Subject: Pick-and-place robots for our assembly lines

We assemble small electric drives in nine plants and maintain the lines ourselves. We need about 100 three-axis cantilever Cartesian robots a year, to move parts between a bench and the conveyor beside it. Operators load from the conveyor's far side, so nothing may stand there.

The stations are spread over 1300 mm along the bench. The robot should cover that at up to 2 m/s and creep at least 100 mm further at each end to park. Across, the tool works from 160 to 450 mm from the centreline of the robot's fixing, at 0.5 m/s. The middle of its mounting face serves heights from 180 to 370 mm above the bench, at 0.25 m/s. The load is 5 kg with the gripper, at any reach. We run 8 full cycles a minute, two shifts, in a dry hall, and taught positions must repeat within ±0.1 mm.

The bench is 2600 mm long. Nothing, moving parts included, may pass its ends or rise above 750 mm. Nests up to 70 mm high stand under the arm. Our hoist takes 90 kg. The bench has M8 threads in two rows 196 mm apart, at 180 mm pitch. Our grippers bolt to an upright face with six M5 screws, in two rows 30 mm apart at 25 mm pitch.

Supply is 230 V. The emergency stop is category 1 to EN 60204-1. If the mains fail, the load must not drop and the robot must not hit an end at speed.

Our own fitters pay for every hour of standstill. Whatever wears should be a standard item, and be lubricated and changed with the arm left in place. We aim at 15,000 euros a robot, without the control cabinet.

# The design

**1. What the overhang does to the base**

- The conveyor side must stay free, so the arm has one support. Lift unit and payload weigh about 11.7 kg and hang up to 509 mm from the base's centre: 11.7 × 9.81 × 0.509 = 58 N m. With the beam I expect about 70 N m of roll.
- The long axis moves about 29 kg, plus 3.3 kg for its rotor's inertia. At 540 N peak thrust that gives 16.7 m/s², and 70 / 9.81 × 16.7 = 120 N m of yaw. Pitch is of the same order. Acceleration, not weight, is the hard case.
- Four size 20 guide blocks stand 138 mm apart across and 106 mm along. Yaw puts 120 / 0.106 / 2 = 570 N on each, roll 250 N. Such blocks carry kilonewtons.

**2. A belt for the long axis**

- A ball screw of 40 mm lead would need 3000 rpm for 2 m/s. With a 36 mm core over 2010 mm it whips near 15.1×10⁷ × 36 / 2010² = 1350 rpm. A linear motor needs 2 m of magnets and costs far more than a belt.
- So an open T10 belt, 50 mm wide with steel cords, runs inside the base. Its 24-tooth pulley gives 240 mm a turn.

**3. A motor folded over the drive block**

- Direct drive would give 2.4 N m / 0.0382 m = 63 N, and a load inertia near 80 times the rotor's. A 20:60 side belt gives 180 N rated, after losses, and a ratio near 9. It also lets the motor lie across the base; in line with the shaft it would stick out 193 mm on the arm's side.
- Ramps at 10 m/s² need 32.3 × 10 × 0.0382 / 3 = 4.1 N m, against 7.2 peak. Four ramps of 0.2 s in a 7.5 s cycle average 1.3 N m, against 2.4 rated.
- The side pulley's 5 mm key presses on an aluminium hub: 21.6 N m / 7.5 mm = 2880 N on 2 × 20 mm, or 72 MPa. 6061-T6 yields at about 240 MPa, but the pulley's order must name that temper.

**4. A hollow base**

- A solid bar of 180 × 96 × 2010 mm would weigh 94 kg, over the hoist's limit. An extrusion in 6063-T6 has two hollow beams under the rails and the belt channel between them. Its feet carry the 22 bench holes.
- Each end plate sits on two dowels 164 mm apart, one in a round hole and one in a slot. Two round holes would jam on the scatter of that distance.

**5. A bracket from plates**

- A cast saddle bracket needs patterns that 100 a year hardly repay. Saddle (20 mm), upright (18 mm) and two gussets (16 mm) are milled from 6061-T6.
- Without gussets the upright could twist by up to 120,000 × 121 / (26,000 × 358,000) = 1.6 mrad, or 0.8 mm at the tool.

**6. A screw for the cross axis, and a stop beside the base**

- Repeatability outweighs speed here. A 16 × 10 ball screw gives 0.5 m/s at 3000 rpm. Two angular contact bearings hold it at the motor and one bearing floats at the tip. The jaw coupling has 1 mm of end play, so no thrust reaches the motor.
- The beam is an extruded channel, 84 mm high and 700 mm long. With about 1.8×10⁶ mm⁴, 115 N at 411 mm beyond the upright bends it 0.02 mm. It is open toward the carriage, so it resists twist less well.
- The lift's foot hangs lower than the base's top. A dowelled stop in the channel ends the inward travel with the foot 12 mm from the base.

**7. A lift body that stands still**

- If body and motor rose with the tool, the top would reach 661 + 128 = 789 mm, over the 750 allowed. So the body stays on the carriage and only a table moves, on a miniature rail and a 12 × 5 screw (0.25 m/s at 3000 rpm).
- The table and payload need 5.5 × 9.81 = 54 N, against 720 N rated. The cross axis needs 59 N at 5 m/s², plus friction and the inertia of screw and rotor, against 730 N. Both motors are larger than the load asks, which is the first place to look for cost.

**8. Stopping before the ends**

- The rubber buffers meet only the saddle's lower part and suit a slow run-in. A sensor 160 mm before each pair therefore holds the axis to 0.2 m/s. Slowing from 2 m/s takes about 150 mm: (2² − 0.2²) / (2 × 16.7) = 119 mm at 540 N, and 30 mm of assumed reaction. That must be measured, as no more than 20 ms fits.
- If the mains fail, the 4 N m brake gives 4 × 3 / 0.0382 = 314 N and stops the axis in 206 mm, or about 270 mm if it closes within 32 ms, which its order must still specify. With ramps of 16 m/s² the axis would leave full speed 285 mm before the buffers, and a worn brake would soon use up those 15 mm. So the controller limits normal moves to 10 m/s²: 160 + 198 = 358 mm. A stop at a sensor keeps the full 540 N, as at 10 m/s² it would take 200 mm and run into the buffers. The lift has a spring brake too, which must hold 54 × 0.005 / (2π) = 0.04 N m. At 180 mm height its buffer is 24 mm away, and 50 ms of closing would use about 13 mm. Torque and closing time aren't in its order yet and have to be.
- Without a brake the cross axis could coast into a buffer. So its motor has one of 1.3 N m, which makes it 40 mm longer, and dearer. Screw, coupling and rotor have about 1.1 kg cm², which counts as 43 kg at 10 mm lead; carriage, lift and payload add 11.7 kg. The brake gives 1.3 × 2π / 0.01 = 817 N and stops these 55 kg in 55 × 0.5² / (2 × 817) = 8 mm, after up to 25 mm in the 50 ms it may take to close: 33 mm. The controller keeps this axis's targets between 160 and 450 mm, at least 29 mm from a buffer, and its ramps to 5 m/s². So it leaves full speed 29 + 25 = 54 mm before a buffer.

**9. Cables**

- Two energy chains lie on their sides and glide in trays, so no long run hangs free. Their 75 mm radius is 7.5 times the thickest cable.
- The cabinet's cables plug into sockets on the base; its earth wires are bolted on.

**Making, at 100 a year**

- Extruded, then sawn and machined: base, cross and lift profiles, sensor strip, lift cover, belt clamps. Constant sections save most of the milling.
- Milled from 6061-T6: plates, blocks, housings, carriage, slider, table. Bearing seats that must line up within one piece are bored in one set-up.
- Turned: C45 shaft and axle, ground on their seats; free-cutting steel discs and spacers; aluminium caps, rings and roller.
- Laser cut, some bent: trays, carriers, block cover, lid, socket plate, flag.
- Bought: rails, blocks, ball screws, bearings, belts, pulleys, servos, couplings, sensors, chains, sockets.

**Assembly**

1. Base: rails, blocks, sensors, idler, end plates, drive block, belt housing, motor, side belt, tray.
2. Saddle with upright and belt lock; then the long belt, gussets and base chain.
3. Cross axis built aside, then pinned and clamped to the upright.
4. Lift built aside and screwed to its adapter; then cross tray, chain and cables.
5. Square each axis as it is tightened. The dowels have 0.03 mm of room, and the beam can turn about 1 mrad before its screws hold.

**Service**

- Each belt end has its own clamp, worked through holes in the saddle. The side belt lies behind a lid.
- Both ball nuts are greased through holes in their profiles: the lift's at mid-stroke, the cross axis's with its carriage at the middle of the beam. The lift's guide blocks are oiled the same way; the others have nipples on their ends.

**Check against the brief**

| Target | Verdict |
|---|---|
| 1300 mm at 2 m/s, 100 mm more each end | Met: 1460 mm between sensors, with full speed over the middle 1060 mm on ramps of 10 m/s², then 160 mm at each end |
| Reach 160 to 450 mm | Met: 139 to 499 mm between sensors |
| Heights 180 to 370 mm | Met: 164 to 404 mm between sensors |
| Cross and lift speeds | Met at 3000 rpm; the longer screw, with a core of about 13 mm, whips near 15.1×10⁷ × 13 / 700² = 4000 rpm |
| 5 kg at any reach | To be tested; motors and base guides have room, but the lift's small rail isn't worked out; that needs the load's centre of mass from the buyer |
| 8 cycles a minute | To be tested; moves take about 4.9 of 7.5 s |
| ±0.1 mm | To be tested, once the belts' play and stretch and the beam's twist are worked out |
| 2600 mm long, 750 mm high | Met: 2320 mm swept without a gripper (at most 280 mm left for it), 661 mm |
| 70 mm nests | Met: the foot is 80 mm up |
| 90 kg | To be weighed; estimates run from 65 to 75 kg |
| Bench and gripper threads, 230 V | Met |
| Category 1 stop, mains failure | To be tested, with 88 mm in hand on the long axis and 21 mm on the cross axis if the mains fail. For the stop, the cabinet must let the drives brake for 0.3 s before it cuts their torque |
| Wear parts changed with the arm in place | Missed for the base's rails and guide blocks, where arm and gussets come off, and for the cross axis's and its ball screw, where the lift does. Could this wait for a planned standstill? |
| Standard wear parts | Missed for both ball screws, whose ends are machined to order, and for the lift's compact nut. Would spares in your stores do? |
| 15,000 euros | Not costed, as quotes are still to be got; it decides belt over linear motor and plates over castings |

Weak spots: sharp edges on trays, lid and plates would cut hands, and one cable passes close to the base carrier's edge, which could cut its insulation. So the lid's rim is chamfered by 0.5 mm and the carrier's outer edge rounded by 1 mm. Two things are still missing and must be added before release: a note on the drawings of all sheets and plates to break their other sharp edges by 0.3 mm, and a wrap-round braided sleeve on the cable where it passes the carrier.

Next: get the load's centre of mass and the two answers on wear parts from the buyer. If either answer is no, a way to change those guides and screws under the arm, or ball screws and a lift nut from stock, must be worked out; the model has neither. This holds up only the series.

design.py (build123d, millimetres) builds the pieces and their assembly, and ends with product, the parts list, where each made piece names the folder of its shop programs. Its other words: bodies: what moves as one, the first standing still; joins: how the copies of a body hold; joints: a tree, each at 0 in the pose drawn; stops: copies that meet at the end of a range; couples: gears, screws, belts and cables; cables: drawn only; order: each copy with the way it comes from, and how far; show: about six seconds of the product at work; stands: false if it is held, hung or bolted down; mounted: what a wall, door or bench holds; yearly: how many are made in a year; spec: the ratings, loads, sizes and flows of such a product; drives: what moves each axis; tools: tool points with their payload; unit: two parts of one bought reducer or screw. Part 1 of 4:

FILE: design.py
"""Cantilever Cartesian robot: a belt-driven base axis X (along y), a ball-screw cross axis Y (along x) and a ball-screw lift Z."""

import math
from collections import namedtuple
from functools import cache

from build123d import *


LEFT, RIGHT, FRONT, BACK, DOWN, UP = (-1, 0, 0), (1, 0, 0), (0, -1, 0), (0, 1, 0), (0, 0, -1), (0, 0, 1)


def both(size):
    return (-size, size)


def row(count, pitch, middle=0):
    return [middle + (k - (count - 1) / 2) * pitch for k in range(count)]


def grid(us, vs):
    return [(u, v) for u in us for v in vs]


def circle(diameter, angles=(45, 135, 225, 315)):
    return [(diameter / 2 * math.cos(math.radians(a)), diameter / 2 * math.sin(math.radians(a))) for a in angles]


# ---- Screws: pitch, clearance hole, counterbore and its depth, head and key of ISO 4762
Thread = namedtuple("Thread", "pitch clear bore sink head key")
METRIC = {
    3: Thread(0.5, 3.4, 6.5, 3.3, 5.5, 2.5),
    4: Thread(0.7, 4.5, 7.5, 4.4, 7, 3),
    5: Thread(0.8, 5.5, 9.5, 5.4, 8.5, 4),
    6: Thread(1, 6.6, 11, 6.4, 10, 5),
    8: Thread(1.25, 9, 15, 8.6, 13, 6),
    10: Thread(1.5, 11, 18, 10.6, 16, 8),
}
COUNTERSUNK = 2.24  # head of ISO 10642, in diameters
LEAD_IN = 0.5  # chamfer of seats, pilots and shaft ends
SLIP = 0.03  # what a spigot is smaller than its bore, and a pair of dowels than the holes that go over them
PRESS = 0.01  # what a journal, k5, is larger than its bearing, and a keyed seat, h6, smaller than its hub

# ---- Catalogue sizes of bought units
Guide = namedtuple("Guide", "width height waist pitch screw sink top gap block_w block_l steel_l along across deep")
GUIDE_20 = Guide(20, 17.5, 14.6, 60, 5, 8.5, 30, 4.6, 44, 77.5, 50.5, 36, 32, 6)  # profile rail 20, standard block
GUIDE_15 = Guide(15, 15, 11, 60, 4, 5.3, 28, 4.3, 34, 61.4, 39.4, 26, 26, 5)  # profile rail 15, standard block
GUIDE_MINI = Guide(15, 10, 12.6, 40, 3, 4.5, 16, 4, 32, 42.1, 26.7, 20, 25, 4)  # miniature rail 15
SCRAPER_T, SCRAPER_SCREW_D, SCRAPER_SCREW_IN = 1, 4, 5.5  # steel plates on the ends of the blocks 20 and 15

Bearing = namedtuple("Bearing", "bore outer width")
B6204, B6003, B7001, B6900, B708, B696 = (Bearing(*b) for b in ((20, 47, 14), (17, 35, 10), (12, 28, 8), (10, 22, 6), (8, 22, 7), (6, 15, 5)))

Circlip = namedtuple("Circlip", "seat groove thick wide")  # DIN 471 and DIN 472; the groove is 0.1 wider than the ring
CLIP_47, CLIP_35 = Circlip(47, 49.5, 1.75, 4.4), Circlip(35, 37, 1.5, 3.4)
CLIP_25, CLIP_10, CLIP_6 = Circlip(25, 23.9, 1.2, 3), Circlip(10, 9.6, 1, 1.8), Circlip(6, 5.7, 0.7, 1.3)
CLIP_PLAY = 0.1
SHIM_T, SHIM_WIDE = 0.5, {28: 4, 22: 3}  # DIN 988, picked at assembly to pinch the fixed bearings' outer rings by 0.02 to 0.05

Key = namedtuple("Key", "width height length sunk")  # DIN 6885 A; sunk: depth of the shaft's keyway
KEY_8, KEY_5 = Key(8, 7, 40, 4), Key(5, 5, 25, 3)

Belt = namedtuple("Belt", "pitch width back land tooth")  # tooth: half its outline, along the belt and below the land
T10 = Belt(10, 50, 1, 1, ((1.74, 2.5), (2.65, 0)))
HTD5 = Belt(5, 25, 1.17, 0.57, ((0.58, 1.94), (1.07, 1.61), (1.44, 0.97), (1.8, 0)))

Pulley = namedtuple("Pulley", "belt teeth bore key flange rim hub hub_l")
DRIVE_PULLEY = Pulley(T10, 24, 25, KEY_8, 80, 2, 0, 0)
MOTOR_PULLEY = Pulley(HTD5, 20, 16, KEY_5, 36, 1.5, 32, 8)
SHAFT_PULLEY = Pulley(HTD5, 60, 15, KEY_5, 0, 1.5, 0, 0)  # without flanges, so that the endless belt slides on

Servo = namedtuple("Servo", "side length flange pilot circle screw shaft shaft_l")  # flanges of IEC 60072 pattern
BASE_SERVO = Servo(90, 193, 12, 80, 100, 6, 16, 40)
CROSS_SERVO = Servo(70, 199, 14, 60, 75, 5, 14, 30)  # with its brake
LIFT_SERVO = Servo(60, 99, 5, 50, 70, 5, 11, 30)
PILOT_L, PILOT_DEEP = 3, 3.5
BASE_SERVO_CAP, CROSS_SERVO_CAP, LIFT_SERVO_CAP = 140, 74, 62  # where the encoder cap begins
LIFT_SERVO_BODY = 55
BASE_SERVO_ROUND, CROSS_SERVO_ROUND = (6, 22, 14), (3, 15, 6)  # corners of flange, body and cap
SERVO_POCKET_D, SERVO_POCKET_L, SHIELD_STEP, SHIELD_STEP_L = 18, 24, 2, 5
SEAM_W, SEAM_DEEP, BASE_SERVO_SEAMS, CROSS_SERVO_SEAMS = 1.5, 0.8, both(20), both(11)
TERMINAL_W, TERMINAL_OUT, TERMINAL_L, TERMINAL_AT = 30, 18, 29, 10  # socket housing on the back of the two small motors
MOTOR_PORT, MOTOR_PORT_L = 12, 8
BASE_SERVO_PORTS, BASE_SERVO_MOUTH = grid([59], (-18, 14)), 195

BallScrew = namedtuple("BallScrew", "d lead nut nut_l flange flange_t flats circle angles screw fixed floating clip lip spacer end end_at")
CROSS_SCREW = BallScrew(16, 10, 28, 47, 48, 10, 40, 38, (0, 45, 135, 180, 225, 315), 5, B7001, B6900, CLIP_10, 3, 2, 10, 39)
LIFT_SCREW = BallScrew(12, 5, 22, 26, 38, 8, 24, 30, (30, 150, 210, 330), 3, B708, B696, CLIP_6, 3, 4, 6, 41)  # a compact nut, made to the order with its screw
LOCK_NUT_L, FLOAT_GAP = 7, 1
HUB_D, HUB_L, JAW_L, HUB_SCREW_AT, HUB_SEAT = 30, 10, 10, 10.5, 4  # jaw coupling, size 14
SPIDER_PLAY = 1  # end play between the hubs, which keeps thrust off the motor's bearings
NIPPLE_D, NIPPLE_L, GREASE_BORE, GREASE_ACCESS = 4, 5, 1.5, 7

Buffer = namedtuple("Buffer", "d length stud stud_l")
BASE_BUFFER, CROSS_BUFFER, LIFT_BUFFER = Buffer(30, 20, 8, 20), Buffer(12, 12, 5, 10), Buffer(8, 8, 3, 6)

# ---- Base profile and its end plates
BASE_L, BASE_W, BASE_H, BASE_EDGE, BASE_WALL = 2010, 180, 96, 5, 3
FOOT_W, FOOT_T = 224, 16
FOOT_HOLES = grid(both(98), row(11, 180, BASE_L / 2))
WAIST_Z, WAIST_DEEP = (37, 62), 4
CHANNEL_W, OPENING_W, RIB_Z, SHELF_Z = 92, 68, 12, 82
SLOT_X, SLOT_Z = (37, 49), 88
RAIL_X, SEAT_Z, RAIL_RIB_W, RAIL_RIB_Z = 69, 95, 14, 85
SEAT_PLAY = 0.2
RAIL_SCREWS = grid(both(RAIL_X), row(34, GUIDE_20.pitch, BASE_L / 2))
PORT_X, PORT_Z, PORT_BOSS, PORT_DEEP = 75, (15, 69), 15, 21
END_SCREWS = grid(both(PORT_X), PORT_Z)
END_DOWELS, DOWEL_DEEP = grid(both(82), [6]), 8  # a dowel of 16 stands half in each piece
END_SLOT_AT, END_HOLE_AT = END_DOWELS  # a round hole locates each end plate, and a slot that points at it keeps the plate level
END_SLOT_L, END_SLOT_W, END_SLOT_DEEP = 7, 5.05, DOWEL_DEEP + 1
PLATE_W, PLATE_H, PLATE_T = 176, 140, 30
WINDOW_X, WINDOW_Z, WINDOW_W, WINDOW_H = 41, 90, 12, 8
WINDOW_R = 2.2  # the windows' corners are round
BUFFERS = grid(both(49), [125])
EYE_HOLES, EYE_BORE, EYE_SINK = grid(both(74), [PLATE_T / 2]), 14, 5
AXLE_Z = 56
CAP_D, CAP_SUNK, CAP_T, TENSION_SEAT = 46.8, 8, 3, 6
CAP_BOSS_D, CAP_BOSS_L = 26, 2  # a push on the cap's rim tips it out over this boss
LEAD_GROOVE = 10
BRAKING_WAY = 160  # from each X sensor to the buffers
BASE_SENSOR_X, BASE_SENSOR_Y = -41, (BASE_BUFFER.length + BRAKING_WAY, BASE_L - BASE_BUFFER.length - BRAKING_WAY)
BASE_SENSOR_L, BASE_SENSOR_W, BASE_SENSOR_SINK, BASE_SENSOR_HOLES = 40, 8, 3, grid([0], both(10))
BASE_SENSOR_SCREWS = [(BASE_SENSOR_X, y + v) for y in BASE_SENSOR_Y for _, v in BASE_SENSOR_HOLES]

# ---- Idler
IDLER_Y = 70
ROLLER_D, ROLLER_W, ROLLER_FLANGE, ROLLER_RIM, ROLLER_LIP, ROLLER_BORE = 69.4, 58, 77, 3, 4, 31
ROLLER_SEAT = B6003.outer - 2 * PRESS  # N7, as the outer rings turn under the load; the roller is warmed to take them
AXLE_L, AXLE_COLLAR, AXLE_FLATS = 88, 21, 12
COLLAR_L = ROLLER_W - 2 * (ROLLER_LIP + B6003.width)
FORK_GAP, FORK_PLAY, FORK_BACK, FORK_WEB, FORK_R = 64, 0.5, 60, 14, 8.5  # the lock nut on its back leaves 5 mm of take-up
AXLE_SHOULDERS = FORK_GAP - 0.4  # they go between the fork's arms with play
AXLE_SCREWS = grid(both(38), [0])

# ---- Drive head; y and z from the drive shaft
DRIVE_Y = 2070
SIDE_BELT_TEETH, SIDE_BELT_C = 96, 136.3  # on pulleys of 20 and 60
BLOCK_LEFT, BLOCK_BACK, BLOCK_COVER_T, BLOCK_COVER_W = -52, 58, 2, 88
BLOCK_FRONT = BASE_L + PLATE_T - DRIVE_Y
BLOCK_SINK = 23
PULLEY_ROOM_W, PULLEY_ROOM_H, PULLEY_ROOM_R, PULLEY_ROOM_DEEP = 64, 92, 8.5, 13
BELT_SLOT_L, BELT_SLOT_W, BELT_SLOT_Z = 60, 8, 37
BLOCK_SCREWS = grid((-42, 55), (-34, 45))
BLOCK_DOWELS = grid((-42, 55), [-47])
BLOCK_COVER_SCREWS = grid(both(38), (-14, 24))
BLOCK_EYE, EYE_TAP = [(74, 24)], 16  # the drive end is lifted here, as the motor covers the threads of its plate
LEFT_BEARING_X, RIGHT_BEARING_X = -46, 68
SHAFT_COLLAR, SHAFT_NECK, SHAFT_EDGE, SHAFT_TAP, SHAFT_CENTRE = 28, 19, 0.4, 15, 3
RING_BORE, RING_L, RING_PLAY = 41, 10, 0.2
END_DISC_D, END_DISC_T = 24, 4
HOUSING_X, HOUSING_W, HOUSING_H, HOUSING_FLOOR, HOUSING_ROOM, LID_T = (100, 154), 118, 246, 8, 104, 4
HOUSING_SCREWS, HOUSING_RELIEF = grid(both(19), both(33)), 0.5
LID_SCREWS = grid(both(44), row(2, 218, HOUSING_H / 2 - AXLE_Z))
PULLEY_X = 110  # inner face of both side pulleys
MOTOR_PLATE_W, MOTOR_PLATE_R, MOTOR_PLATE_BORE = 94, 8, 56
MOTOR_PLATE_SCREWS, MOTOR_SLIDE = grid(both(42), both(14)), 6

# ---- Saddle and upright; y from the saddle's front edge
SADDLE_Y, SADDLE_W, SADDLE_L, SADDLE_T = 835, 224, 190, 20
SADDLE_Z = SEAT_Z + GUIDE_20.top
SADDLE_BLOCKS = grid(both(RAIL_X), row(2, 106, SADDLE_L / 2))
SADDLE_SCREWS = [(x + u, y + v) for x, y in SADDLE_BLOCKS for u, v in grid(both(GUIDE_20.across / 2), both(GUIDE_20.along / 2))]
SADDLE_SPARES = grid(both(104), row(2, 140, SADDLE_L / 2))
ANCHOR_Y, ANCHOR_L, ANCHOR_W, ANCHOR_RIB, ANCHOR_LEDGE = 140, 100, 66, 49, 4.3
ANCHOR_SCREWS, ANCHOR_DOWELS = grid(both(13), both(35)), grid([0], both(15))
CLAMP_L, CLAMP_T, CLAMP_Y, CLAMP_TEETH, BELT_SQUEEZE = 49, 10, both(25), 5, 0.2  # a clamp for each end of the belt
CLAMP_HOLES, CLAMP_ACCESS = grid(both(29), both(15)), 7.5  # the key reaches their screws through the saddle
CLAMP_SCREWS = [(x, y + v) for y in CLAMP_Y for x, v in CLAMP_HOLES]
FLAG_X, FLAG_T = (-46, -25), 2  # as long as the saddle, so that it covers a sensor right up to the buffers
UPRIGHT_W, UPRIGHT_H, UPRIGHT_T = 196, 195, 18
UPRIGHT_SCREWS, UPRIGHT_DOWELS = grid(row(4, 46), [UPRIGHT_T / 2]), grid(both(46), [UPRIGHT_T / 2])
GUSSET_X, GUSSET_T, GUSSET_FRONT_Z = 60, 16, (38, 110)
GUSSET_L, GUSSET_H, GUSSET_TOE, GUSSET_KNEE, GUSSET_TOP = 160, 125, 18, 72, 42
GUSSET_FOOT_Y, HARNESS_Y, TIE_HOLE = (95, 148), 115, 4.5  # the lift's cables are tied on the gussets' toes
BAR_L, BAR_T, BAR_Z, BAR_SCREW_X, BAR_SCREW_Z = 96, 15, (44, 68), 35, 60

# ---- Cross axis; x from its middle, y and z from its ball screw
CROSS_X, CROSS_Z, CROSS_L, CROSS_H = 244, 266, 700, 84
CROSS_SEAT, CROSS_BACK, CROSS_FLOOR, CROSS_CHANNEL, CROSS_LIP = -13, 27, 22, 50, 1
CROSS_Y = SADDLE_Y - CROSS_BACK
CROSS_FLANGE_H, CROSS_FLANGE_T = 100, 6
CROSS_WAIST_Y, CROSS_WAIST_DEEP = (-1, 9), 2
CROSS_RAIL_Z = 33
CROSS_FRONT = CROSS_SEAT - GUIDE_15.height
CROSS_RAIL_SCREWS = grid(row(12, GUIDE_15.pitch), both(CROSS_RAIL_Z))
CROSS_END_SCREWS, CROSS_END_TAP = grid((-7, 14), both(35)), 11
CROSS_END_DOWELS, PIN_IN_END, PIN_IN_PROFILE = grid([18.5], both(29)), 4.5, 6.5  # two dowels locate each bearing carrier of both ball screws
BEAM_SCREWS, BEAM_DOWELS = grid(both(82), both(CROSS_RAIL_Z)), grid(both(15), [CROSS_RAIL_Z])  # x from the upright's middle
BEAM_TAP, CROSS_TRAY_TAP = 15, 11
TIP_T, TIP_BACK, TIP_SEAT, TIP_NOTCH_Z, TIP_NOTCH_W, TIP_NOTCH_DEEP = 12, 23, 10.5, 21, 7, 8
CROSS_BUFFER_AT = [(-22, 0)]
STOP_X, STOP_L, STOP_T, STOP_H, STOP_BUFFER_AT, STOP_SINK = -140, 40, 13, 26, [(15.5, 0)], 5.4
STOP_SCREWS, STOP_DOWELS = grid([-20], both(6)), grid([-32], both(6))
STOP_SENSOR_AT, STOP_SENSOR_D, STOP_SENSOR_PITCH, STOP_SENSOR_L, STOP_SENSOR_NUT = [(-120, 0)], 8, 1, 22, (13, 4)  # sees the nut's flange 8 mm before the stop
COUPLING_BOX_L, COUPLING_ROOM = 66, 44
TIE_RELIEF_D, TIE_RELIEF_L = 7, 36
COVER_D, COVER_T, COVER_BORE, COVER_CIRCLE = 43, 6, 24, 37
COVER_ROOM, COVER_LIP = 30, 2  # for the lock nut's socket
CROSS_FLANGE_W, CROSS_FLANGE_L, CROSS_FLANGE_R, CROSS_FLANGE_BORE, CROSS_FLANGE_SINK, SPIGOT_L = 78, 14, 6, 34, 9.5, 2
CARRIAGE_L, CARRIAGE_H, CARRIAGE_T = 150, 104, 12
CARRIAGE_Y = CROSS_SEAT - GUIDE_15.top
CARRIAGE_BLOCKS = grid(both(36), both(CROSS_RAIL_Z))
CARRIAGE_SCREWS = [(x + u, z + v) for x, z in CARRIAGE_BLOCKS for u, v in grid(both(GUIDE_15.along / 2), both(GUIDE_15.across / 2))]
CARRIAGE_SPARES, CARRIAGE_TOP_HOLES = grid(both(60), both(35)), grid(both(62), [-CARRIAGE_T / 2])
NUT_X = -5  # where the nut's flange lies on the bracket, from the carriage's middle
BRACKET_SCREWS, BRACKET_DOWELS, BRACKET_PIN = grid(both(20), both(9)), grid(both(31), [0]), 6
BRACKET_X, BRACKET_NECK, BRACKET_NECK_Y, BRACKET_EYE_Y, BRACKET_EYE_L, BRACKET_CORNER = (-40, 73), 31, -21, (-16.5, 20.5), 20, 7
BRACKET_TOE_Y = -17  # the foot is thicker toward the tip, to cover the buffer
CROSS_NIPPLE = [(NUT_X + BRACKET_EYE_L / 2, 0)]
CROSS_SENSOR_L, CROSS_SENSOR_Y, CROSS_SENSOR_T, CROSS_SENSOR_X = 50, (-15.5, 4.5), 9, 317  # sees the steel nut, 2 mm off, 10 mm before the buffer
CROSS_SENSOR_HOLES = grid((-15, 3), [-7])
BOX_X, BOX_Y, BOX_H, BOX_ROOM_X, BOX_ROOM_Y, BOX_ROOM_DEEP = (-13, 15), (-26, 18), 27, (-3, 13.5), (-14, 14), 23
GROMMET_AT, GROMMET_HOLE, GROMMET_BORE, GROMMET_D, GROMMET_LIP = [(-3, -8)], 6.5, 3, 9.5, 1.5  # for the stop sensor's lead
BOX_SCREWS, BOX_SOCKET, BOX_WINDOW = grid([-8], (-20, 4)), (-8, -BOX_H / 2), (3, -13.5, 17, 5)
LEAD_HOLE, LEAD_HOLE_D = (9, 3.5), 7  # from the channel down into the sensor box

# ---- Lift axis; x and y from its ball screw, z from its middle
LIFT_Z, LIFT_L, LIFT_W, LIFT_WALL = 284, 392, 56, 8
LIFT_BACK, LIFT_SEAT, LIFT_EDGE, LIFT_FRONT = 28, 23, -8, -21
ADAPTER_T, ADAPTER_W, ADAPTER_Z = 10, 68, (-70, 79)
ADAPTER_SCREWS, ADAPTER_DOWELS = grid(both(11), both(33)), grid([0], both(16))
LIFT_Y = CROSS_Y + CARRIAGE_Y - CARRIAGE_T - ADAPTER_T - LIFT_BACK
LIFT_WALL_X = (LIFT_W - LIFT_WALL) / 2
LIFT_SCREWS, LIFT_DOWELS = grid(both(LIFT_WALL_X), both(62)), grid([-LIFT_WALL_X], both(40))  # z from the cross screw
LIFT_RAIL_SCREWS = grid([0], row(10, GUIDE_MINI.pitch))
LIFT_END_SCREWS, LIFT_END_TAP = grid(both(LIFT_WALL_X), (-2, 22)), 12
LIFT_END_DOWELS = grid(both(LIFT_WALL_X), [15])
LIFT_BUFFER_AT = [(15, 0)]
STRIP_T, STRIP_BACK, DUCT_Y, DUCT_DEEP = 8, 25, (-6, 12), 6
STRIP_L = LIFT_L - 1  # goes between head and foot with play
STRIP_SCREWS = grid([18], row(4, 100))
LIFT_END_X = (-29, LIFT_W / 2 + STRIP_T)
SHIELD_W, SHIELD_T, SHIELD_Y, SHIELD_TUCK = 45, 3, -17.5, 3
SHIELD_PLAY, SHIELD_SLACK = 0.3, 0.6  # in its grooves: in thickness, and in width and length
LIFT_FOOT_T, FOOT_SEAT, FOOT_BORE, HEAD_H = 8, 7, 12.5, 24
HEAD_SOCKET = (10, 14)
HEAD_LEAD, HEAD_LEAD_D, HEAD_LEAD_DEEP = (26.5, 8), 6.5, 5
NECK_W, NECK_BACK, NECK_H, NECK_EDGE, NECK_STEP_Z, NECK_STEP = 45, 20, 48, 4, 22, 1.5
NECK_ROOM, NECK_FLOOR, NECK_BORE, NECK_PILOT, NECK_PILOT_L = 32, 5, 18, 35, 1.5
TIE_SCREWS, TIE_SINK = grid(both(17), both(14)), 7.7
LIFT_FLANGE_T = 10
SLIDER_L, SLIDER_W, SLIDER_FRONT, SLIDER_SLOT, SLIDER_EYE_BACK, SLIDER_SINK = 120, 38, -15, 14, 12.5, 5.5
SLIDER_BLOCKS = (-39, 4)
SLIDER_SCREWS = [(u, z + v) for z in SLIDER_BLOCKS for u, v in grid(both(GUIDE_MINI.across / 2), both(GUIDE_MINI.along / 2))]
SLIDER_TOP = SLIDER_L / 2 - LIFT_SCREW.flange_t
SLIDER_SOLE, SLIDER_EYE = LIFT_SEAT - GUIDE_MINI.top, SLIDER_TOP - LIFT_SCREW.nut_l
ARM_T = 6
LIFT_NIPPLE = [(0, 34)]
OIL_HOLE = (17, 13)  # in a miniature block's end cap, from its middle and above its rail's seat
LIFT_OIL_HOLES = [(LIFT_SEAT - OIL_HOLE[1], z + OIL_HOLE[0]) for z in SLIDER_BLOCKS]
MAGNET_D, MAGNET_T, MAGNET_Z = 6, 3, SLIDER_BLOCKS[1]
LIFT_SENSORS, LIFT_SENSOR_L, LIFT_SENSOR_W, LIFT_SENSOR_T = grid([0], row(2, 240, MAGNET_Z)), 22, 10, 4.5
WING_W, WING_H, WING_Y, TABLE_W, TABLE_H, TABLE_Y, TABLE_R = 64, 50, -25, 46, 70, -28, 3.5
TUNNEL_W, TUNNEL_Y = 46.4, -19.6
TABLE_SCREWS, TABLE_DOWELS = grid(both(27.6), both(17)), grid(both(27.6), [0])
TOOL_HOLES, TABLE_SIDE_HOLES = grid(both(15), row(3, 25)), grid([-20], both(8))

# ---- Energy chains, trays and sockets, on the far side of the base and behind the beam
POWER, ENCODER, SIGNAL, EARTH_WIRE, BASE_LEAD, LEAD = 10, 6, 4, 3.4, 3, 1.5  # cable diameters
# Both chains lie on their side and glide on their trays, so no run hangs free.
CHAIN_H, CHAIN_R, CHAIN_PITCH, CHAIN_SIDE, CHAIN_BAR, CHAIN_END = 26, 7.5 * POWER, 32, 6, 3, 40
CHAIN_LOOP = CHAIN_H + 2 * CHAIN_R
LINK_HOLES = both(10)
EAR_W, EAR_T, EAR_OUT = 10, 6, 2  # on top of a moving link
PAD_T, PAD_W, PAD_AT = 4, 16, 14  # on the back of a fixed link
CARRIER_T, CARRIER_R, TRAY_H, TRAY_TAP = 4, 8, 22, 10
BASE_CHAIN_W, BASE_CHAIN_BEND, BASE_CHAIN_FIXED, BASE_CHAIN_MOVING = 50, 1545, 1110, SADDLE_Y + 150
BASE_CHAIN_X = -SADDLE_W / 2 - CARRIER_T - EAR_OUT  # its side toward the base
BASE_TRAY_T, BASE_TRAY_R, BASE_TRAY_Y, LANE_X, KERB_H = 2, 2, (130, 2125), -148, 12
KERB_X, BASE_WALL_X = -FOOT_W / 2 - BASE_TRAY_R - BASE_TRAY_T, BASE_CHAIN_X - CHAIN_LOOP - PAD_T  # the tray's two sides, inside
TAB_W, TAB_END, BASE_TRAY_SCREWS = 40, -94, grid([-102], row(4, 540, BASE_L / 2))
PANEL_X, PANEL_Y, PANEL_H, PANEL_CORNER, PANEL_RELIEF = (-246, -150), 940, 40, 18, 6  # the tray's end is folded up to carry the sockets of Y and Z
PANEL_HYBRIDS, PANEL_SENSORS = grid((-216, -185), [20]), grid([-160], (14, 31))
BASE_CARRIER_Y, BASE_CARRIER_SCREWS, BASE_CARRIER_TIES = (70, 170), grid(row(2, 30, 140), [SADDLE_T / 2]), grid((78, 116), [-45])
CROSS_CHAIN_W, CROSS_CHAIN_Y, CROSS_CHAIN_BEND, CROSS_CHAIN_FIXED, CROSS_CHAIN_MOVING = 37, 97, 80, 0, -100
CROSS_TRAY_T, CROSS_TRAY_R, CROSS_TRAY_X, CROSS_TRAY_SCREWS = 3, 4, (-76, 220), grid(row(3, 125, 72), [-CROSS_RAIL_Z])
CROSS_TRAY_TOP, CROSS_SHELF_Z, CROSS_TRAY_Z, CROSS_TRAY_TIES = -23, -51, -73, grid((-68, -44), [200])  # shelf and floor: their undersides
CROSS_KERB_Y, CROSS_WALL_Y = CROSS_CHAIN_Y - CROSS_TRAY_R, CROSS_CHAIN_Y + CHAIN_LOOP + PAD_T
CROSS_CARRIER_SCREWS = grid(row(3, 18), [-ADAPTER_T / 2])
SOCKET_PLATE_Y, SOCKET_PLATE_Z, SOCKET_PLATE_T, SOCKET_PLATE_SCREWS = (28, 122), (-50, 24), 4, grid([38], (-18, 14))  # for X, on the drive block
PLATE_HYBRIDS, PLATE_SENSORS = (grid([y], (-33, 5)) for y in (80, 108))
Socket = namedtuple("Socket", "thread pitch across nose nose_l tail gland")  # sealed cable sockets: the shell and its gland close over the cable's sheath
HYBRID_SOCKET, SENSOR_SOCKET = Socket(20, 1.5, 24, 17, 10, 50, 10), Socket(10, 0.75, 13, 8, 6, 28, 6)
SOCKET_FLANGE, SOCKET_THREAD_L, SOCKET_PLAY, PANEL_NUT_T = 3, 10, 0.4, 3
Outlet = namedtuple("Outlet", "nose nose_l leads")  # flange sockets M12 and M8; each sensor's lead plugs into the back
BOX_PORT, HEAD_PORT = Outlet(12, 8, 3), Outlet(8, 6, 2)
OUTLET_L, OUTLET_W, OUTLET_BORE, OUTLET_TAIL, OUTLET_SCREWS, OUTLET_TAP = 26, 18, 12, 3, both(9.5), 6
LEAD_PLUG, LEAD_PITCH = (5, 2.5, 5), 3
MOTOR_PLUG, BASE_PLUG = (17, 40), (20, 15)  # diameter and length
BOX_PLUG_D, BOX_PLUG_L, HEAD_PLUG_D, HEAD_PLUG_L, HEAD_PLUG_DROP = 14.5, 44, 9, 20, 18

# ---- Earth points: on the drive plate, two on the upright, on the lift's head, and a bolt through the tray's end
BASE_EARTH, UPRIGHT_EARTHS, HEAD_EARTH, PANEL_EARTH, EARTH_TAP = [(-76, 102)], grid([-74], (38, 50)), [(-13, 12)], [(-238, 14)], 8
LUG_D, LUG_HOLE, LUG_T, LUG_NECK, LUG_L, LUG_SLEEVE = 8.5, 4.3, 0.8, 7.8, 18.3, 4.9
EARTH_WASHER, EARTH_NUT = (8, 4.3, 0.5), (7, 4, 3.2)

# ---- Travel, from buffer to buffer
X_RANGE = (BASE_BUFFER.length - SADDLE_Y, BASE_L - BASE_BUFFER.length - SADDLE_Y - SADDLE_L)
# The lift's foot hangs lower than the base's top, so a stop in the cross axis's channel ends its 530 mm stroke beside the base.
Y_RANGE = (STOP_X + CROSS_BUFFER.length + CROSS_SCREW.flange_t - NUT_X, CROSS_L / 2 - CROSS_BUFFER.length - BRACKET_X[1])
Z_RANGE = both((LIFT_L - SLIDER_L) / 2 - LIFT_BUFFER.length)

# ---- Screws and dowels by their job: standard, diameter, length, count
CAP, BUTTON, FLUSH, GRUB, DOWEL = "ISO4762", "ISO7380", "ISO10642", "ISO4026", "ISO2338"
FASTENERS = {
    "Base rail screw": (CAP, 5, 20, len(RAIL_SCREWS)), "Base sensor screw": (CAP, 3, 10, 4), "Axle screw": (CAP, 6, 25, 2),
    "End dowel": (DOWEL, 5, 16, 4), "End plate screw": (CAP, 8, 40, 8), "Tension screw": (CAP, 10, 30, 1),
    "Block dowel": (DOWEL, 6, 16, 2), "Block screw": (CAP, 8, 80, 4), "Block cover screw": (BUTTON, 4, 10, 4),
    "Housing screw": (CAP, 6, 25, 4), "Shaft end screw": (CAP, 6, 16, 1), "Base motor screw": (CAP, 6, 16, 4),
    "Pulley set screw": (GRUB, 5, 6, 1), "Motor plate screw": (CAP, 5, 20, 4), "Lid screw": (FLUSH, 4, 12, 4),
    "Socket plate screw": (CAP, 5, 12, 2), "Base tray screw": (BUTTON, 4, 10, 4), "Base chain screw": (CAP, 3, 8, 2),
    "Saddle screw": (CAP, 5, 20, len(SADDLE_SCREWS)), "Anchor screw": (CAP, 6, 25, 4), "Anchor dowel": (DOWEL, 6, 16, 2),
    "Belt clamp screw": (CAP, 4, 12, 4), "Flag screw": (CAP, 4, 16, 4), "Upright screw": (CAP, 6, 25, 4),
    "Upright dowel": (DOWEL, 6, 16, 2), "Gusset screw": (CAP, 6, 25, 4), "Gusset foot screw": (CAP, 6, 30, 4),
    "Clamp bar screw": (CAP, 6, 25, 4), "Beam screw": (CAP, 6, 25, 4), "Beam dowel": (DOWEL, 6, 16, 2),
    "Base carrier screw": (CAP, 5, 12, 2), "Base link screw": (CAP, 3, 10, 2),
    "Cross rail screw": (CAP, 4, 20, len(CROSS_RAIL_SCREWS)), "Cross sensor screw": (FLUSH, 3, 25, 4), "Cross end screw": (CAP, 5, 16, 4),
    "Cross tie screw": (CAP, 5, 80, 4), "Bearing cover screw": (FLUSH, 3, 25, 4), "Cross motor screw": (CAP, 5, 25, 4),
    "Cross hub screw": (CAP, 3, 10, 2), "Sensor box screw": (CAP, 3, 30, 2), "Cross tray screw": (BUTTON, 4, 12, 3),
    "Cross chain screw": (CAP, 3, 10, 2), "Stop screw": (CAP, 4, 12, 2), "Cross nut screw": (CAP, 5, 20, 6), "Bracket screw": (CAP, 5, 16, 4),
    "Carriage screw": (CAP, 4, 12, len(CARRIAGE_SCREWS)), "Adapter screw": (CAP, 5, 16, 4), "Adapter dowel": (DOWEL, 5, 12, 2),
    "Cross carrier screw": (CAP, 4, 12, 3), "Cross link screw": (CAP, 3, 10, 2),
    "Lift dowel": (DOWEL, 4, 12, 2), "Lift mount screw": (CAP, 4, 20, 4), "Lift rail screw": (CAP, 3, 10, len(LIFT_RAIL_SCREWS)),
    "Lift head screw": (CAP, 4, 30, 4), "Lift foot screw": (CAP, 4, 12, 4), "Lift tie screw": (CAP, 4, 60, 4),
    "Lift motor screw": (CAP, 5, 12, 4), "Lift hub screw": (CAP, 3, 10, 2), "Lift sensor screw": (FLUSH, 3, 10, 2),
    "Strip screw": (CAP, 3, 12, 4), "Lift nut screw": (CAP, 3, 16, 4), "Slider screw": (CAP, 3, 20, len(SLIDER_SCREWS)),
    "Table screw": (CAP, 3, 12, 4), "Table dowel": (DOWEL, 3, 12, 2), "Earth screw": (CAP, 4, 8, 4), "Earth bolt": (CAP, 4, 10, 1),
    "Cross end dowel": (DOWEL, 4, 10, 4), "Lift end dowel": (DOWEL, 3, 10, 4), "Stop dowel": (DOWEL, 5, 12, 2), "Bracket dowel": (DOWEL, 5, 12, 2),
    "Box socket screw": (FLUSH, 3, 8, 2), "Head socket screw": (FLUSH, 3, 8, 2),
}
WASHER, JAM_NUT = (10, 5.3, 1), (16, 10, 5)  # ISO 7089 M5 and ISO 4035 M10: outside, bore, height


# ---- Features. They work on the piece that is being built.
def face(way, at):
    """The sketch plane square to way, at that coordinate. Its u and v are the two other axes, in the order x, y, z."""
    return Plane.YZ.offset(at) if way[0] else Plane.XZ.offset(-at) if way[1] else Plane.XY.offset(at)


def spots(way, at, pattern=((0, 0),)):
    """Places on a face that looks toward way, each with its z pointing out of the face."""
    return [Plane(face(way, at).from_local_coords(p), z_dir=way).location for p in pattern]


def shifted(pattern, u=0, v=0):
    return [(a + u, b + v) for a, b in pattern]


def slab(xs, ys, zs, mode=Mode.ADD):
    with Locations((min(xs), min(ys), min(zs))):
        Box(*(abs(b - a) for a, b in (xs, ys, zs)), align=Align.MIN, mode=mode)


def boss(places, d, length):
    with Locations(*places):
        Cylinder(d / 2, length, align=(Align.CENTER, Align.CENTER, Align.MIN))


def drill(places, d, deep):
    with Locations(*places):
        Cylinder(d / 2, deep, align=(Align.CENTER, Align.CENTER, Align.MAX), mode=Mode.SUBTRACT)


def tap(places, size, deep, pitch=None):
    """A blind thread, with the core hole three pitches deeper."""
    pitch = pitch or METRIC[size].pitch
    drill(places, size - pitch, deep + 3 * pitch)
    drill(places, size, deep)


def ream(places, d, deep):
    """A blind dowel hole, H7, with room for the reamer's end."""
    drill(places, d - 0.2, deep + 1)
    drill(places, d, deep)


def clear(places, size, through):
    drill(places, METRIC[size].clear, through)


def counterbore(places, size, through, sink=None):
    clear(places, size, through)
    drill(places, METRIC[size].bore, sink or METRIC[size].sink)


def cone(places, d, deep):
    with Locations(*places):
        Cone(d / 2 - deep, d / 2, deep, align=(Align.CENTER, Align.CENTER, Align.MAX), mode=Mode.SUBTRACT)


def countersink(places, size, through):
    clear(places, size, through)
    cone(places, COUNTERSUNK * size, (COUNTERSUNK - 1) * size / 2)


def seat(places, d, deep):
    """A bore, H7, with its lead-in."""
    drill(places, d, deep)
    cone(places, d + 2 * LEAD_IN, LEAD_IN)


def spigot(places, d, length):
    """A centring boss for a bore of d, with its lead-in."""
    boss(places, d - SLIP, length - LEAD_IN)
    with Locations(*[p * Pos(0, 0, length) for p in places]):
        Cone((d - SLIP) / 2, (d - SLIP) / 2 - LEAD_IN, LEAD_IN, align=(Align.CENTER, Align.CENTER, Align.MAX))


def turned(outline):
    """The half section (radius, z) of a round piece, ready to revolve about z."""
    with BuildSketch(Plane.XZ) as section:
        Polygon(*outline, align=None)
    return section.sketch


def folded(line, thick, radius):
    """The section of a bent sheet, from the corners of its middle line and its inside radius."""
    with BuildSketch() as section:
        with BuildLine():
            FilletPolyline(*line, radius=radius + thick / 2)
        trace(line_width=thick)
    return section.sketch


def sunk(at, way, size):
    """Where a cap screw's head bears, in a counterbore of the face at that coordinate."""
    return at - sum(way) * METRIC[size].sink


def pitch_radius(pulley):
    return pulley.teeth * pulley.belt.pitch / (2 * math.pi)


def pulley_width(pulley):
    return pulley.belt.width + 2 + 2 * pulley.rim


BELT_LAND_Z = AXLE_Z + pitch_radius(DRIVE_PULLEY) - T10.land
ANCHOR_H = round(SADDLE_Z - BELT_LAND_Z, 1)
PULLEY_END = PULLEY_X + pulley_width(SHAFT_PULLEY)
SHAFT_END = PULLEY_END - 1
SHAFT_KEYS = ((KEY_8, DRIVE_PULLEY.bore, 0), (KEY_5, SHAFT_PULLEY.bore, (PULLEY_X + SHAFT_END) / 2))  # key, shaft diameter, middle
MOTOR_KEY_AT = 25  # from the motor's flange


# ======== Base axis
def base_section():
    """Two hollow beams under the rails, joined by a floor; the belt and the idler run between them."""
    side, inner, lip, wall = BASE_W / 2, CHANNEL_W / 2, OPENING_W / 2, BASE_WALL
    low, high = WAIST_Z
    waist = side - WAIST_DEEP
    with BuildSketch() as section:
        Polygon((0, 0), (FOOT_W / 2, 0), (FOOT_W / 2, FOOT_T), (side, FOOT_T), (side, low), (waist, low + 1), (waist, high - 1), (side, high),
                (side, BASE_H - BASE_EDGE), (side - BASE_EDGE, BASE_H), (SLOT_X[1], BASE_H), (SLOT_X[1], SLOT_Z), (SLOT_X[0], SLOT_Z), (SLOT_X[0], BASE_H),
                (lip, BASE_H), (lip, SHELF_Z), (inner, SHELF_Z), (inner, RIB_Z), (lip, RIB_Z), (lip, RIB_Z - wall), (inner, RIB_Z - wall), (inner, wall), (0, wall), align=None)
        with BuildSketch(mode=Mode.SUBTRACT):  # chamber
            roof = SEAT_Z - wall
            Polygon((inner + wall, wall), (PORT_X, wall), (PORT_X, FOOT_T + wall), (side - wall, FOOT_T + wall), (side - wall, low - wall), (waist - wall, low - wall + 1),
                    (waist - wall, PORT_Z[1] + wall), (side - wall, PORT_Z[1] + wall), (side - wall, roof - wall), (side - 2 * wall, roof),
                    (RAIL_X + RAIL_RIB_W / 2, roof), (RAIL_X + RAIL_RIB_W / 2, RAIL_RIB_Z), (RAIL_X - RAIL_RIB_W / 2, RAIL_RIB_Z), (RAIL_X - RAIL_RIB_W / 2, roof),
                    (SLOT_X[1] + wall, roof), (SLOT_X[1] + wall, SLOT_Z - wall), (inner + wall, SLOT_Z - wall), align=None)
            with Locations(*grid([PORT_X], PORT_Z)):
                Circle(PORT_BOSS / 2, mode=Mode.SUBTRACT)
            with Locations((PORT_X, PORT_Z[1])):
                Rectangle(side - PORT_X, 2 * wall, align=(Align.MIN, Align.CENTER), mode=Mode.SUBTRACT)
        with Locations(*grid([PORT_X], PORT_Z)):  # screw ports at the core size of M8
            Circle((8 - METRIC[8].pitch) / 2, mode=Mode.SUBTRACT)
        mirror(about=Plane.YZ)
    return section.sketch


def make_base_profile():
    with BuildPart() as profile:
        extrude(face(FRONT, 0) * base_section(), amount=BASE_L, dir=BACK)
        for x in both(RAIL_X):  # rail seats, with a shoulder
            slab(row(2, GUIDE_20.width + SEAT_PLAY, x), (0, BASE_L), (SEAT_Z, BASE_H), Mode.SUBTRACT)
        drill(spots(UP, SEAT_Z, RAIL_SCREWS), GUIDE_20.screw, SEAT_Z - RAIL_RIB_Z)
        drill(spots(UP, SLOT_Z, BASE_SENSOR_SCREWS), 3, SLOT_Z - SHELF_Z)
        clear(spots(UP, FOOT_T, FOOT_HOLES), 8, FOOT_T)
        tap(spots(UP, FOOT_T, BASE_TRAY_SCREWS), 4, TRAY_TAP)
        for way, y in ((FRONT, 0), (BACK, BASE_L)):
            drill(spots(way, y, END_SCREWS), 8, PORT_DEEP)
            drill(spots(way, y, END_DOWELS), 5, DOWEL_DEEP + 1)  # H7
    return profile.part


def end_plate(way):
    """What both end plates share. y = 0 lies on the profile; the outer face looks toward way."""
    outer, inward = way[1] * PLATE_T, (0, -way[1], 0)
    slab(both(PLATE_W / 2), (0, outer), (0, PLATE_H))
    counterbore(spots(way, outer, END_SCREWS), 8, PLATE_T)
    ream(spots(inward, 0, [END_HOLE_AT]), 5, DOWEL_DEEP + 1)
    mouth = Plane(face(inward, 0).from_local_coords(END_SLOT_AT), x_dir=RIGHT, z_dir=way)
    extrude(mouth * dowel_slot(), amount=END_SLOT_DEEP, mode=Mode.SUBTRACT)
    extrude(mouth * dowel_slot(LEAD_IN), amount=LEAD_IN, taper=45, mode=Mode.SUBTRACT)
    drill(spots(way, outer, BUFFERS), BASE_BUFFER.stud, PLATE_T)
    eyes = spots(UP, PLATE_H, [(x, way[1] * y) for x, y in EYE_HOLES])  # threads for lifting eyes
    tap(eyes, 8, EYE_SINK + EYE_TAP)
    drill(eyes, EYE_BORE, EYE_SINK)
    extrude(face(way, 0) * plate_windows(), amount=PLATE_T, dir=way, mode=Mode.SUBTRACT)


def dowel_slot(margin=0):
    """The second dowel fits across it and is free along it"""
    with BuildSketch() as slot:
        SlotOverall(END_SLOT_L + 2 * margin, END_SLOT_W + 2 * margin)
    return slot.sketch


def plate_windows():
    """Openings in line with the sensor slots."""
    with BuildSketch() as windows:
        with Locations(*grid(both(WINDOW_X), [WINDOW_Z])):
            RectangleRounded(WINDOW_W, WINDOW_H, WINDOW_R)
    return windows.sketch


def make_idler_plate():
    centre = [(0, AXLE_Z)]
    with BuildPart() as plate:
        end_plate(FRONT)
        seat(spots(FRONT, -PLATE_T, centre), CLIP_47.seat, CAP_SUNK + CAP_T + CAP_BOSS_L)
        drill(spots(FRONT, CAP_SUNK - PLATE_T - CLIP_47.thick - CLIP_PLAY, centre), CLIP_47.groove, CLIP_47.thick + CLIP_PLAY)
        counterbore(spots(FRONT, -PLATE_T, centre), 10, PLATE_T, PLATE_T - TENSION_SEAT)  # tension screw
    return plate.part


def make_drive_plate():
    with BuildPart() as plate:
        end_plate(BACK)
        with BuildSketch(face(BACK, 0)):  # the belt's two runs
            with Locations(*grid([0], row(2, 2 * BELT_SLOT_Z, AXLE_Z))):
                SlotOverall(BELT_SLOT_L, BELT_SLOT_W)
        extrude(amount=PLATE_T, dir=BACK, mode=Mode.SUBTRACT)
        with BuildSketch(face(BACK, PLATE_T)):  # room for the pulley
            with Locations((0, AXLE_Z)):
                RectangleRounded(PULLEY_ROOM_W, PULLEY_ROOM_H, PULLEY_ROOM_R)
        extrude(amount=PULLEY_ROOM_DEEP, dir=FRONT, mode=Mode.SUBTRACT)
        slab((-PLATE_W / 2, -WINDOW_X), (PLATE_T - LEAD_GROOVE, PLATE_T), row(2, WINDOW_H, WINDOW_Z), Mode.SUBTRACT)  # sensor leads
        tap(spots(BACK, PLATE_T, shifted(BLOCK_SCREWS, v=AXLE_Z)), 8, 17)
        ream(spots(BACK, PLATE_T, shifted(BLOCK_DOWELS, v=AXLE_Z)), 6, DOWEL_DEEP)
        tap(spots(BACK, PLATE_T, BASE_EARTH), 4, EARTH_TAP)
    return plate.part


def make_tension_cap():  # z = 0 is its outer face
    r, pivot, top = CAP_D / 2, CAP_BOSS_D / 2, CAP_T + CAP_BOSS_L
    with BuildPart() as cap:
        revolve(turned([(0, 0), (r, 0), (r, CAP_T - LEAD_IN), (r - LEAD_IN, CAP_T), (pivot, CAP_T), (pivot, top), (0, top)]), Axis.Z)
    return cap.part


def make_idler_fork():
    front, tips = -FORK_BACK, -AXLE_FLATS / 2
    with BuildPart() as fork:
        slab(both(CHANNEL_W / 2 - FORK_PLAY), (front, tips), (RIB_Z - AXLE_Z, SHELF_Z - FORK_PLAY - AXLE_Z))
        slab(both(FORK_GAP / 2), (front + FORK_WEB, tips), both(AXLE_Z), Mode.SUBTRACT)
        fillet(fork.edges().filter_by(Axis.Z).group_by(Axis.Y)[1], FORK_R)
        drill(spots(FRONT, front), 10, FORK_WEB)
        tap(spots(BACK, tips, AXLE_SCREWS), 6, 15)
    return fork.part


def make_idler_roller():
    r, rim, bore, c = ROLLER_D / 2, ROLLER_FLANGE / 2, ROLLER_SEAT / 2, LEAD_IN
    groove = ROLLER_W - ROLLER_LIP
    groove_top = groove + CLIP_35.thick + CLIP_PLAY
    with BuildPart() as roller:
        revolve(turned([(ROLLER_BORE / 2, 0), (rim, 0), (rim, ROLLER_RIM), (r, ROLLER_RIM), (r, ROLLER_W - ROLLER_RIM), (rim, ROLLER_W - ROLLER_RIM), (rim, ROLLER_W),
                        (bore + c, ROLLER_W), (bore, ROLLER_W - c), (bore, groove_top), (CLIP_35.groove / 2, groove_top), (CLIP_35.groove / 2, groove), (bore, groove),
                        (bore, ROLLER_LIP), (ROLLER_BORE / 2, ROLLER_LIP)]), Axis.Z)
    return roller.part


def make_idler_axle():
    with BuildPart() as axle:
        boss(spots(RIGHT, -AXLE_L / 2), B6003.bore, AXLE_L)
        chamfer(axle.edges().filter_by(GeomType.CIRCLE), LEAD_IN)
        boss(spots(RIGHT, -COLLAR_L / 2), AXLE_COLLAR, COLLAR_L)
        for u, v in grid(both(1), both(1)):  # flats for the fork and the screw heads
            slab((u * AXLE_SHOULDERS / 2, u * AXLE_L / 2), (v * AXLE_FLATS / 2, v * AXLE_COLLAR), both(AXLE_COLLAR), Mode.SUBTRACT)
        clear(spots(BACK, AXLE_FLATS / 2, AXLE_SCREWS), 6, AXLE_FLATS)
    return axle.part

def make_drive_block():
    right, through = PLATE_W / 2, BLOCK_BACK - BLOCK_FRONT
    with BuildPart() as block:
        slab((BLOCK_LEFT, right), (BLOCK_FRONT, BLOCK_BACK), both(AXLE_Z))
        with BuildSketch(face(BACK, BLOCK_BACK)):
            RectangleRounded(PULLEY_ROOM_W, PULLEY_ROOM_H, PULLEY_ROOM_R)
        extrude(amount=through, dir=FRONT, mode=Mode.SUBTRACT)
        seat(spots(RIGHT, right) + spots(LEFT, BLOCK_LEFT), B6204.outer, right - BLOCK_LEFT)
        drill(spots(RIGHT, LEFT_BEARING_X), CLIP_47.groove, CLIP_47.thick + CLIP_PLAY)
        counterbore(spots(BACK, BLOCK_BACK, BLOCK_SCREWS), 8, through, BLOCK_SINK)
        ream(spots(FRONT, BLOCK_FRONT, BLOCK_DOWELS), 6 + SLIP, DOWEL_DEEP + 1)
        tap(spots(BACK, BLOCK_BACK, BLOCK_COVER_SCREWS), 4, 10)
        tap(spots(RIGHT, right, HOUSING_SCREWS), 6, 13)
        tap(spots(BACK, BLOCK_BACK, BLOCK_EYE), 8, EYE_TAP)
        tap(spots(LEFT, BLOCK_LEFT, SOCKET_PLATE_SCREWS), 5, 11)
    return block.part


def make_block_cover():
    with BuildPart() as cover:
        with BuildSketch():
            RectangleRounded(BLOCK_COVER_W, 2 * AXLE_Z - 4, 4)
        extrude(amount=BLOCK_COVER_T)
        clear(spots(UP, BLOCK_COVER_T, BLOCK_COVER_SCREWS), 4, BLOCK_COVER_T)
    return cover.part


def shaft_steps():
    """Diameter, start and end of each step of the drive shaft."""
    pulley = pulley_width(DRIVE_PULLEY) / 2
    ends = [LEFT_BEARING_X + LEAD_IN, LEFT_BEARING_X + B6204.width, pulley, RIGHT_BEARING_X, RIGHT_BEARING_X + B6204.width + 1, PULLEY_X, SHAFT_END]
    return list(zip((B6204.bore + PRESS, DRIVE_PULLEY.bore - PRESS, SHAFT_COLLAR, B6204.bore + PRESS, SHAFT_NECK, SHAFT_PULLEY.bore - PRESS), ends, ends[1:]))


def make_drive_shaft():
    with BuildPart() as shaft:
        for d, start, end in shaft_steps():
            boss(spots(RIGHT, start), d, end - start)
        leading = [(d, start) for d, start, _ in shaft_steps()[:2]] + [(d, end) for d, _, end in shaft_steps()[3::2]]
        chamfer([e for e in shaft.edges().filter_by(GeomType.CIRCLE) if (round(2 * e.radius), round(e.arc_center.X, 1)) in [(round(d), x) for d, x in leading]], SHAFT_EDGE)
        with BuildSketch(face(LEFT, -pulley_width(DRIVE_PULLEY) / 2)):  # circlip groove
            Circle(SHAFT_COLLAR / 2)
            Circle(CLIP_25.groove / 2, mode=Mode.SUBTRACT)
        extrude(amount=CLIP_25.thick + CLIP_PLAY, dir=LEFT, mode=Mode.SUBTRACT)
        for key, d, x in SHAFT_KEYS:
            with BuildSketch(face(UP, d / 2 - key.sunk)):
                with Locations((x, 0)):
                    SlotOverall(key.length, key.width)
            extrude(amount=key.sunk, mode=Mode.SUBTRACT)
        tap(spots(RIGHT, SHAFT_END), 6, SHAFT_TAP)
        with Locations(*spots(LEFT, shaft_steps()[0][1])):  # centre hole, 60 degrees
            Cone(0, SHAFT_CENTRE * math.tan(math.radians(30)), SHAFT_CENTRE, align=(Align.CENTER, Align.CENTER, Align.MAX), mode=Mode.SUBTRACT)
    return shaft.part


def make_centring_ring():  # centres the belt housing on the block and holds the bearing in
    with BuildPart() as ring:
        boss(spots(UP, 0), B6204.outer - SLIP, RING_L)
        chamfer(ring.edges().filter_by(GeomType.CIRCLE), LEAD_IN)
        drill(spots(UP, RING_L), RING_BORE, RING_L)
    return ring.part


def make_end_disc():  # holds the side pulley on the drive shaft
    with BuildPart() as disc:
        boss(spots(UP, 0), END_DISC_D, END_DISC_T)
        chamfer(disc.edges().filter_by(GeomType.CIRCLE).sort_by(Axis.Z)[-1], LEAD_IN)
        clear(spots(UP, END_DISC_T), 6, END_DISC_T)
    return disc.part


def make_belt_housing():
    pad, (inner, outer) = PLATE_W / 2, HOUSING_X
    floor = inner + HOUSING_FLOOR
    with BuildPart() as housing:
        slab(HOUSING_X, both(HOUSING_W / 2), (-AXLE_Z, HOUSING_H - AXLE_Z))
        slab((pad, inner), both(HOUSING_W / 2), both(AXLE_Z))
        slab((pad, pad + HOUSING_RELIEF), (-HOUSING_W / 2, BLOCK_FRONT + HOUSING_RELIEF), both(AXLE_Z), Mode.SUBTRACT)  # clears the drive plate
        with BuildSketch(face(RIGHT, floor)):  # room for the side belt
            with Locations((0, HOUSING_H / 2 - AXLE_Z)):
                SlotCenterToCenter(HOUSING_H - 2 * AXLE_Z, HOUSING_ROOM, rotation=90)
        extrude(amount=outer - floor, mode=Mode.SUBTRACT)
        with BuildSketch(face(RIGHT, inner)):  # the motor slides up to tighten the belt
            with Locations((0, SIDE_BELT_C)):
                SlotCenterToCenter(MOTOR_SLIDE, MOTOR_PLATE_BORE, rotation=90)
                with Locations(*MOTOR_PLATE_SCREWS):
                    SlotCenterToCenter(MOTOR_SLIDE, METRIC[5].clear, rotation=90)
        extrude(amount=HOUSING_FLOOR, mode=Mode.SUBTRACT)
        drill(spots(LEFT, pad), SHAFT_COLLAR + 2, floor - pad)
        seat(spots(LEFT, pad), B6204.outer, RIGHT_BEARING_X + B6204.width + RING_L + RING_PLAY - pad)
        counterbore(spots(RIGHT, floor, HOUSING_SCREWS), 6, floor - pad)
        tap(spots(RIGHT, outer, LID_SCREWS), 4, 10)
    return housing.part


def make_housing_lid():
    with BuildPart() as lid:
        slab(both(HOUSING_W / 2), (-AXLE_Z, HOUSING_H - AXLE_Z), (0, LID_T))
        chamfer(lid.edges().group_by(Axis.Z)[-1], LEAD_IN)
        countersink(spots(UP, LID_T, LID_SCREWS), 4, LID_T)
    return lid.part


def make_motor_plate():
    thick = HOUSING_X[0] - PLATE_W / 2
    with BuildPart() as plate:
        with BuildSketch(face(RIGHT, 0)):
            RectangleRounded(MOTOR_PLATE_W, MOTOR_PLATE_W, MOTOR_PLATE_R)
            Circle(MOTOR_PLATE_BORE / 2, mode=Mode.SUBTRACT)
        extrude(amount=thick)
        seat(spots(LEFT, 0), BASE_SERVO.pilot, PILOT_DEEP)
        counterbore(spots(RIGHT, thick, circle(BASE_SERVO.circle)), BASE_SERVO.screw, thick)
        drill(spots(RIGHT, thick, MOTOR_PLATE_SCREWS), 5, thick)
    return plate.part


# ======== Saddle and upright
def make_saddle():
    with BuildPart() as saddle:
        slab(both(SADDLE_W / 2), (0, SADDLE_L), (0, SADDLE_T))
        counterbore(spots(UP, SADDLE_T, SADDLE_SCREWS), GUIDE_20.screw, SADDLE_T)
        counterbore(spots(UP, SADDLE_T, shifted(ANCHOR_SCREWS, v=ANCHOR_Y)), 6, SADDLE_T)
        counterbore(spots(DOWN, 0, UPRIGHT_SCREWS), 6, SADDLE_T)
        drill(spots(UP, SADDLE_T, SADDLE_SPARES + grid(both(GUSSET_X), GUSSET_FOOT_Y)), 6, SADDLE_T)
        ream(spots(UP, SADDLE_T, UPRIGHT_DOWELS), 6, DOWEL_DEEP)
        ream(spots(DOWN, 0, shifted(ANCHOR_DOWELS, v=ANCHOR_Y)), 6 + SLIP, DOWEL_DEEP + 1)
        drill(spots(UP, SADDLE_T, shifted(CLAMP_SCREWS, v=ANCHOR_Y)), CLAMP_ACCESS, SADDLE_T)
        tap(spots(LEFT, -SADDLE_W / 2, BASE_CARRIER_SCREWS), 5, 12)
    return saddle.part


def make_belt_anchor():
    ends = both(ANCHOR_L / 2)
    with BuildPart() as anchor:
        slab(both(ANCHOR_RIB / 2), ends, (0, ANCHOR_H))
        slab(both(ANCHOR_W / 2), ends, (0, ANCHOR_LEDGE))
        slab(both(T10.width / 2 + 0.5), ends, (0, T10.land + T10.back - BELT_SQUEEZE), Mode.SUBTRACT)
        clear(spots(UP, ANCHOR_LEDGE, CLAMP_SCREWS), 4, ANCHOR_LEDGE)
        tap(spots(UP, ANCHOR_H, ANCHOR_SCREWS), 6, 13)
        ream(spots(UP, ANCHOR_H, ANCHOR_DOWELS), 6 - PRESS, DOWEL_DEEP)
    return anchor.part


def clamp_section():
    """Toothed bar for a belt T10."""
    (tip, deep), (root, _) = T10.tooth
    with BuildSketch() as section:
        Rectangle(CLAMP_L, CLAMP_T, align=(Align.CENTER, Align.MAX))
        with GridLocations(T10.pitch, 0, CLAMP_TEETH, 1):
            Polygon((-root, 0), (-tip, -deep), (tip, -deep), (root, 0), align=None, mode=Mode.SUBTRACT)
    return section.sketch


def make_belt_clamp():
    with BuildPart() as clamp:
        extrude(face(RIGHT, 0) * clamp_section(), amount=ANCHOR_W / 2, both=True)
        drill(spots(UP, 0, CLAMP_HOLES), 4, CLAMP_T)
    return clamp.part


def make_switch_flag():
    with BuildPart() as flag:
        with BuildSketch():
            with Locations((sum(FLAG_X) / 2, SADDLE_L / 2 - ANCHOR_Y)):
                RectangleRounded(FLAG_X[1] - FLAG_X[0], SADDLE_L, 2)
        extrude(amount=FLAG_T)
        clear(spots(UP, FLAG_T, [p for p in CLAMP_SCREWS if p[0] < 0]), 4, FLAG_T)
    return flag.part


BEAM_Z = CROSS_Z - SADDLE_Z - SADDLE_T  # the cross screw above the upright's foot
BAR_SCREWS = grid(both(BAR_SCREW_X), both(BAR_SCREW_Z))


def make_upright():
    with BuildPart() as upright:
        slab(both(UPRIGHT_W / 2), (0, UPRIGHT_T), (0, UPRIGHT_H))
        counterbore(spots(FRONT, 0, grid(both(GUSSET_X), GUSSET_FRONT_Z)), 6, UPRIGHT_T)
        counterbore(spots(BACK, UPRIGHT_T, shifted(BAR_SCREWS + BEAM_SCREWS, v=BEAM_Z)), 6, UPRIGHT_T)
        ream(spots(FRONT, 0, shifted(BEAM_DOWELS, v=BEAM_Z)), 6, DOWEL_DEEP)
        tap(spots(BACK, UPRIGHT_T, UPRIGHT_EARTHS), 4, EARTH_TAP)
        tap(spots(DOWN, 0, UPRIGHT_SCREWS), 6, 13)
        ream(spots(DOWN, 0, UPRIGHT_DOWELS), 6 + SLIP, DOWEL_DEEP + 1)
    return upright.part


def make_gusset():
    with BuildPart() as gusset:
        with BuildSketch(face(RIGHT, 0)) as side:
            Polygon((UPRIGHT_T, 0), (GUSSET_L, 0), (GUSSET_L, GUSSET_TOE), (GUSSET_KNEE, GUSSET_TOE), (GUSSET_TOP, GUSSET_H), (UPRIGHT_T, GUSSET_H), align=None)
            fillet(side.vertices().sort_by_distance((GUSSET_KNEE, GUSSET_TOE))[0], 10)
        extrude(amount=GUSSET_T / 2, both=True)
        drill(spots(RIGHT, GUSSET_T / 2, [(HARNESS_Y, GUSSET_TOE / 2)]), TIE_HOLE, GUSSET_T)
        tap(spots(FRONT, UPRIGHT_T, grid([0], GUSSET_FRONT_Z)), 6, 15)
        clear(spots(UP, GUSSET_TOE, grid([0], GUSSET_FOOT_Y)), 6, GUSSET_TOE)
    return gusset.part


def make_clamp_bar():
    low, high = (z - BAR_SCREW_Z for z in BAR_Z)
    with BuildPart() as bar:
        slab(both(BAR_L / 2), (-BAR_T, 0), (low, high))
        slab(both(BAR_L / 2), (-CROSS_FLANGE_T, 0), (low, CROSS_FLANGE_H / 2 + 0.5 - BAR_SCREW_Z), Mode.SUBTRACT)  # grips the beam's flange
        drill(spots(BACK, 0, grid(both(BAR_SCREW_X), [0])), 6, BAR_T)
    return bar.part


# ======== Cross axis
def cross_section():
    top, lip, (near, far) = CROSS_H / 2, CROSS_SEAT - CROSS_LIP, CROSS_WAIST_Y
    flange, waist = CROSS_BACK - CROSS_FLANGE_T, top - CROSS_WAIST_DEEP
    with BuildSketch() as section:
        Polygon((CROSS_BACK, 0), (CROSS_BACK, CROSS_FLANGE_H / 2), (flange, CROSS_FLANGE_H / 2), (flange, top), (far, top), (far - 1, waist), (near + 1, waist), (near, top),
                (lip, top), (lip, CROSS_CHANNEL / 2), (CROSS_FLOOR, CROSS_CHANNEL / 2), (CROSS_FLOOR, 0), align=None)
        mirror(about=Plane.XZ)
    return section.sketch


def cross_sensor_screws(end):
    """The sensor at the motor (end -1) lies under the upper rail, the one at the tip (end 1) over the lower."""
    return [(end * (CROSS_SENSOR_X + x), y) for x, y in CROSS_SENSOR_HOLES]
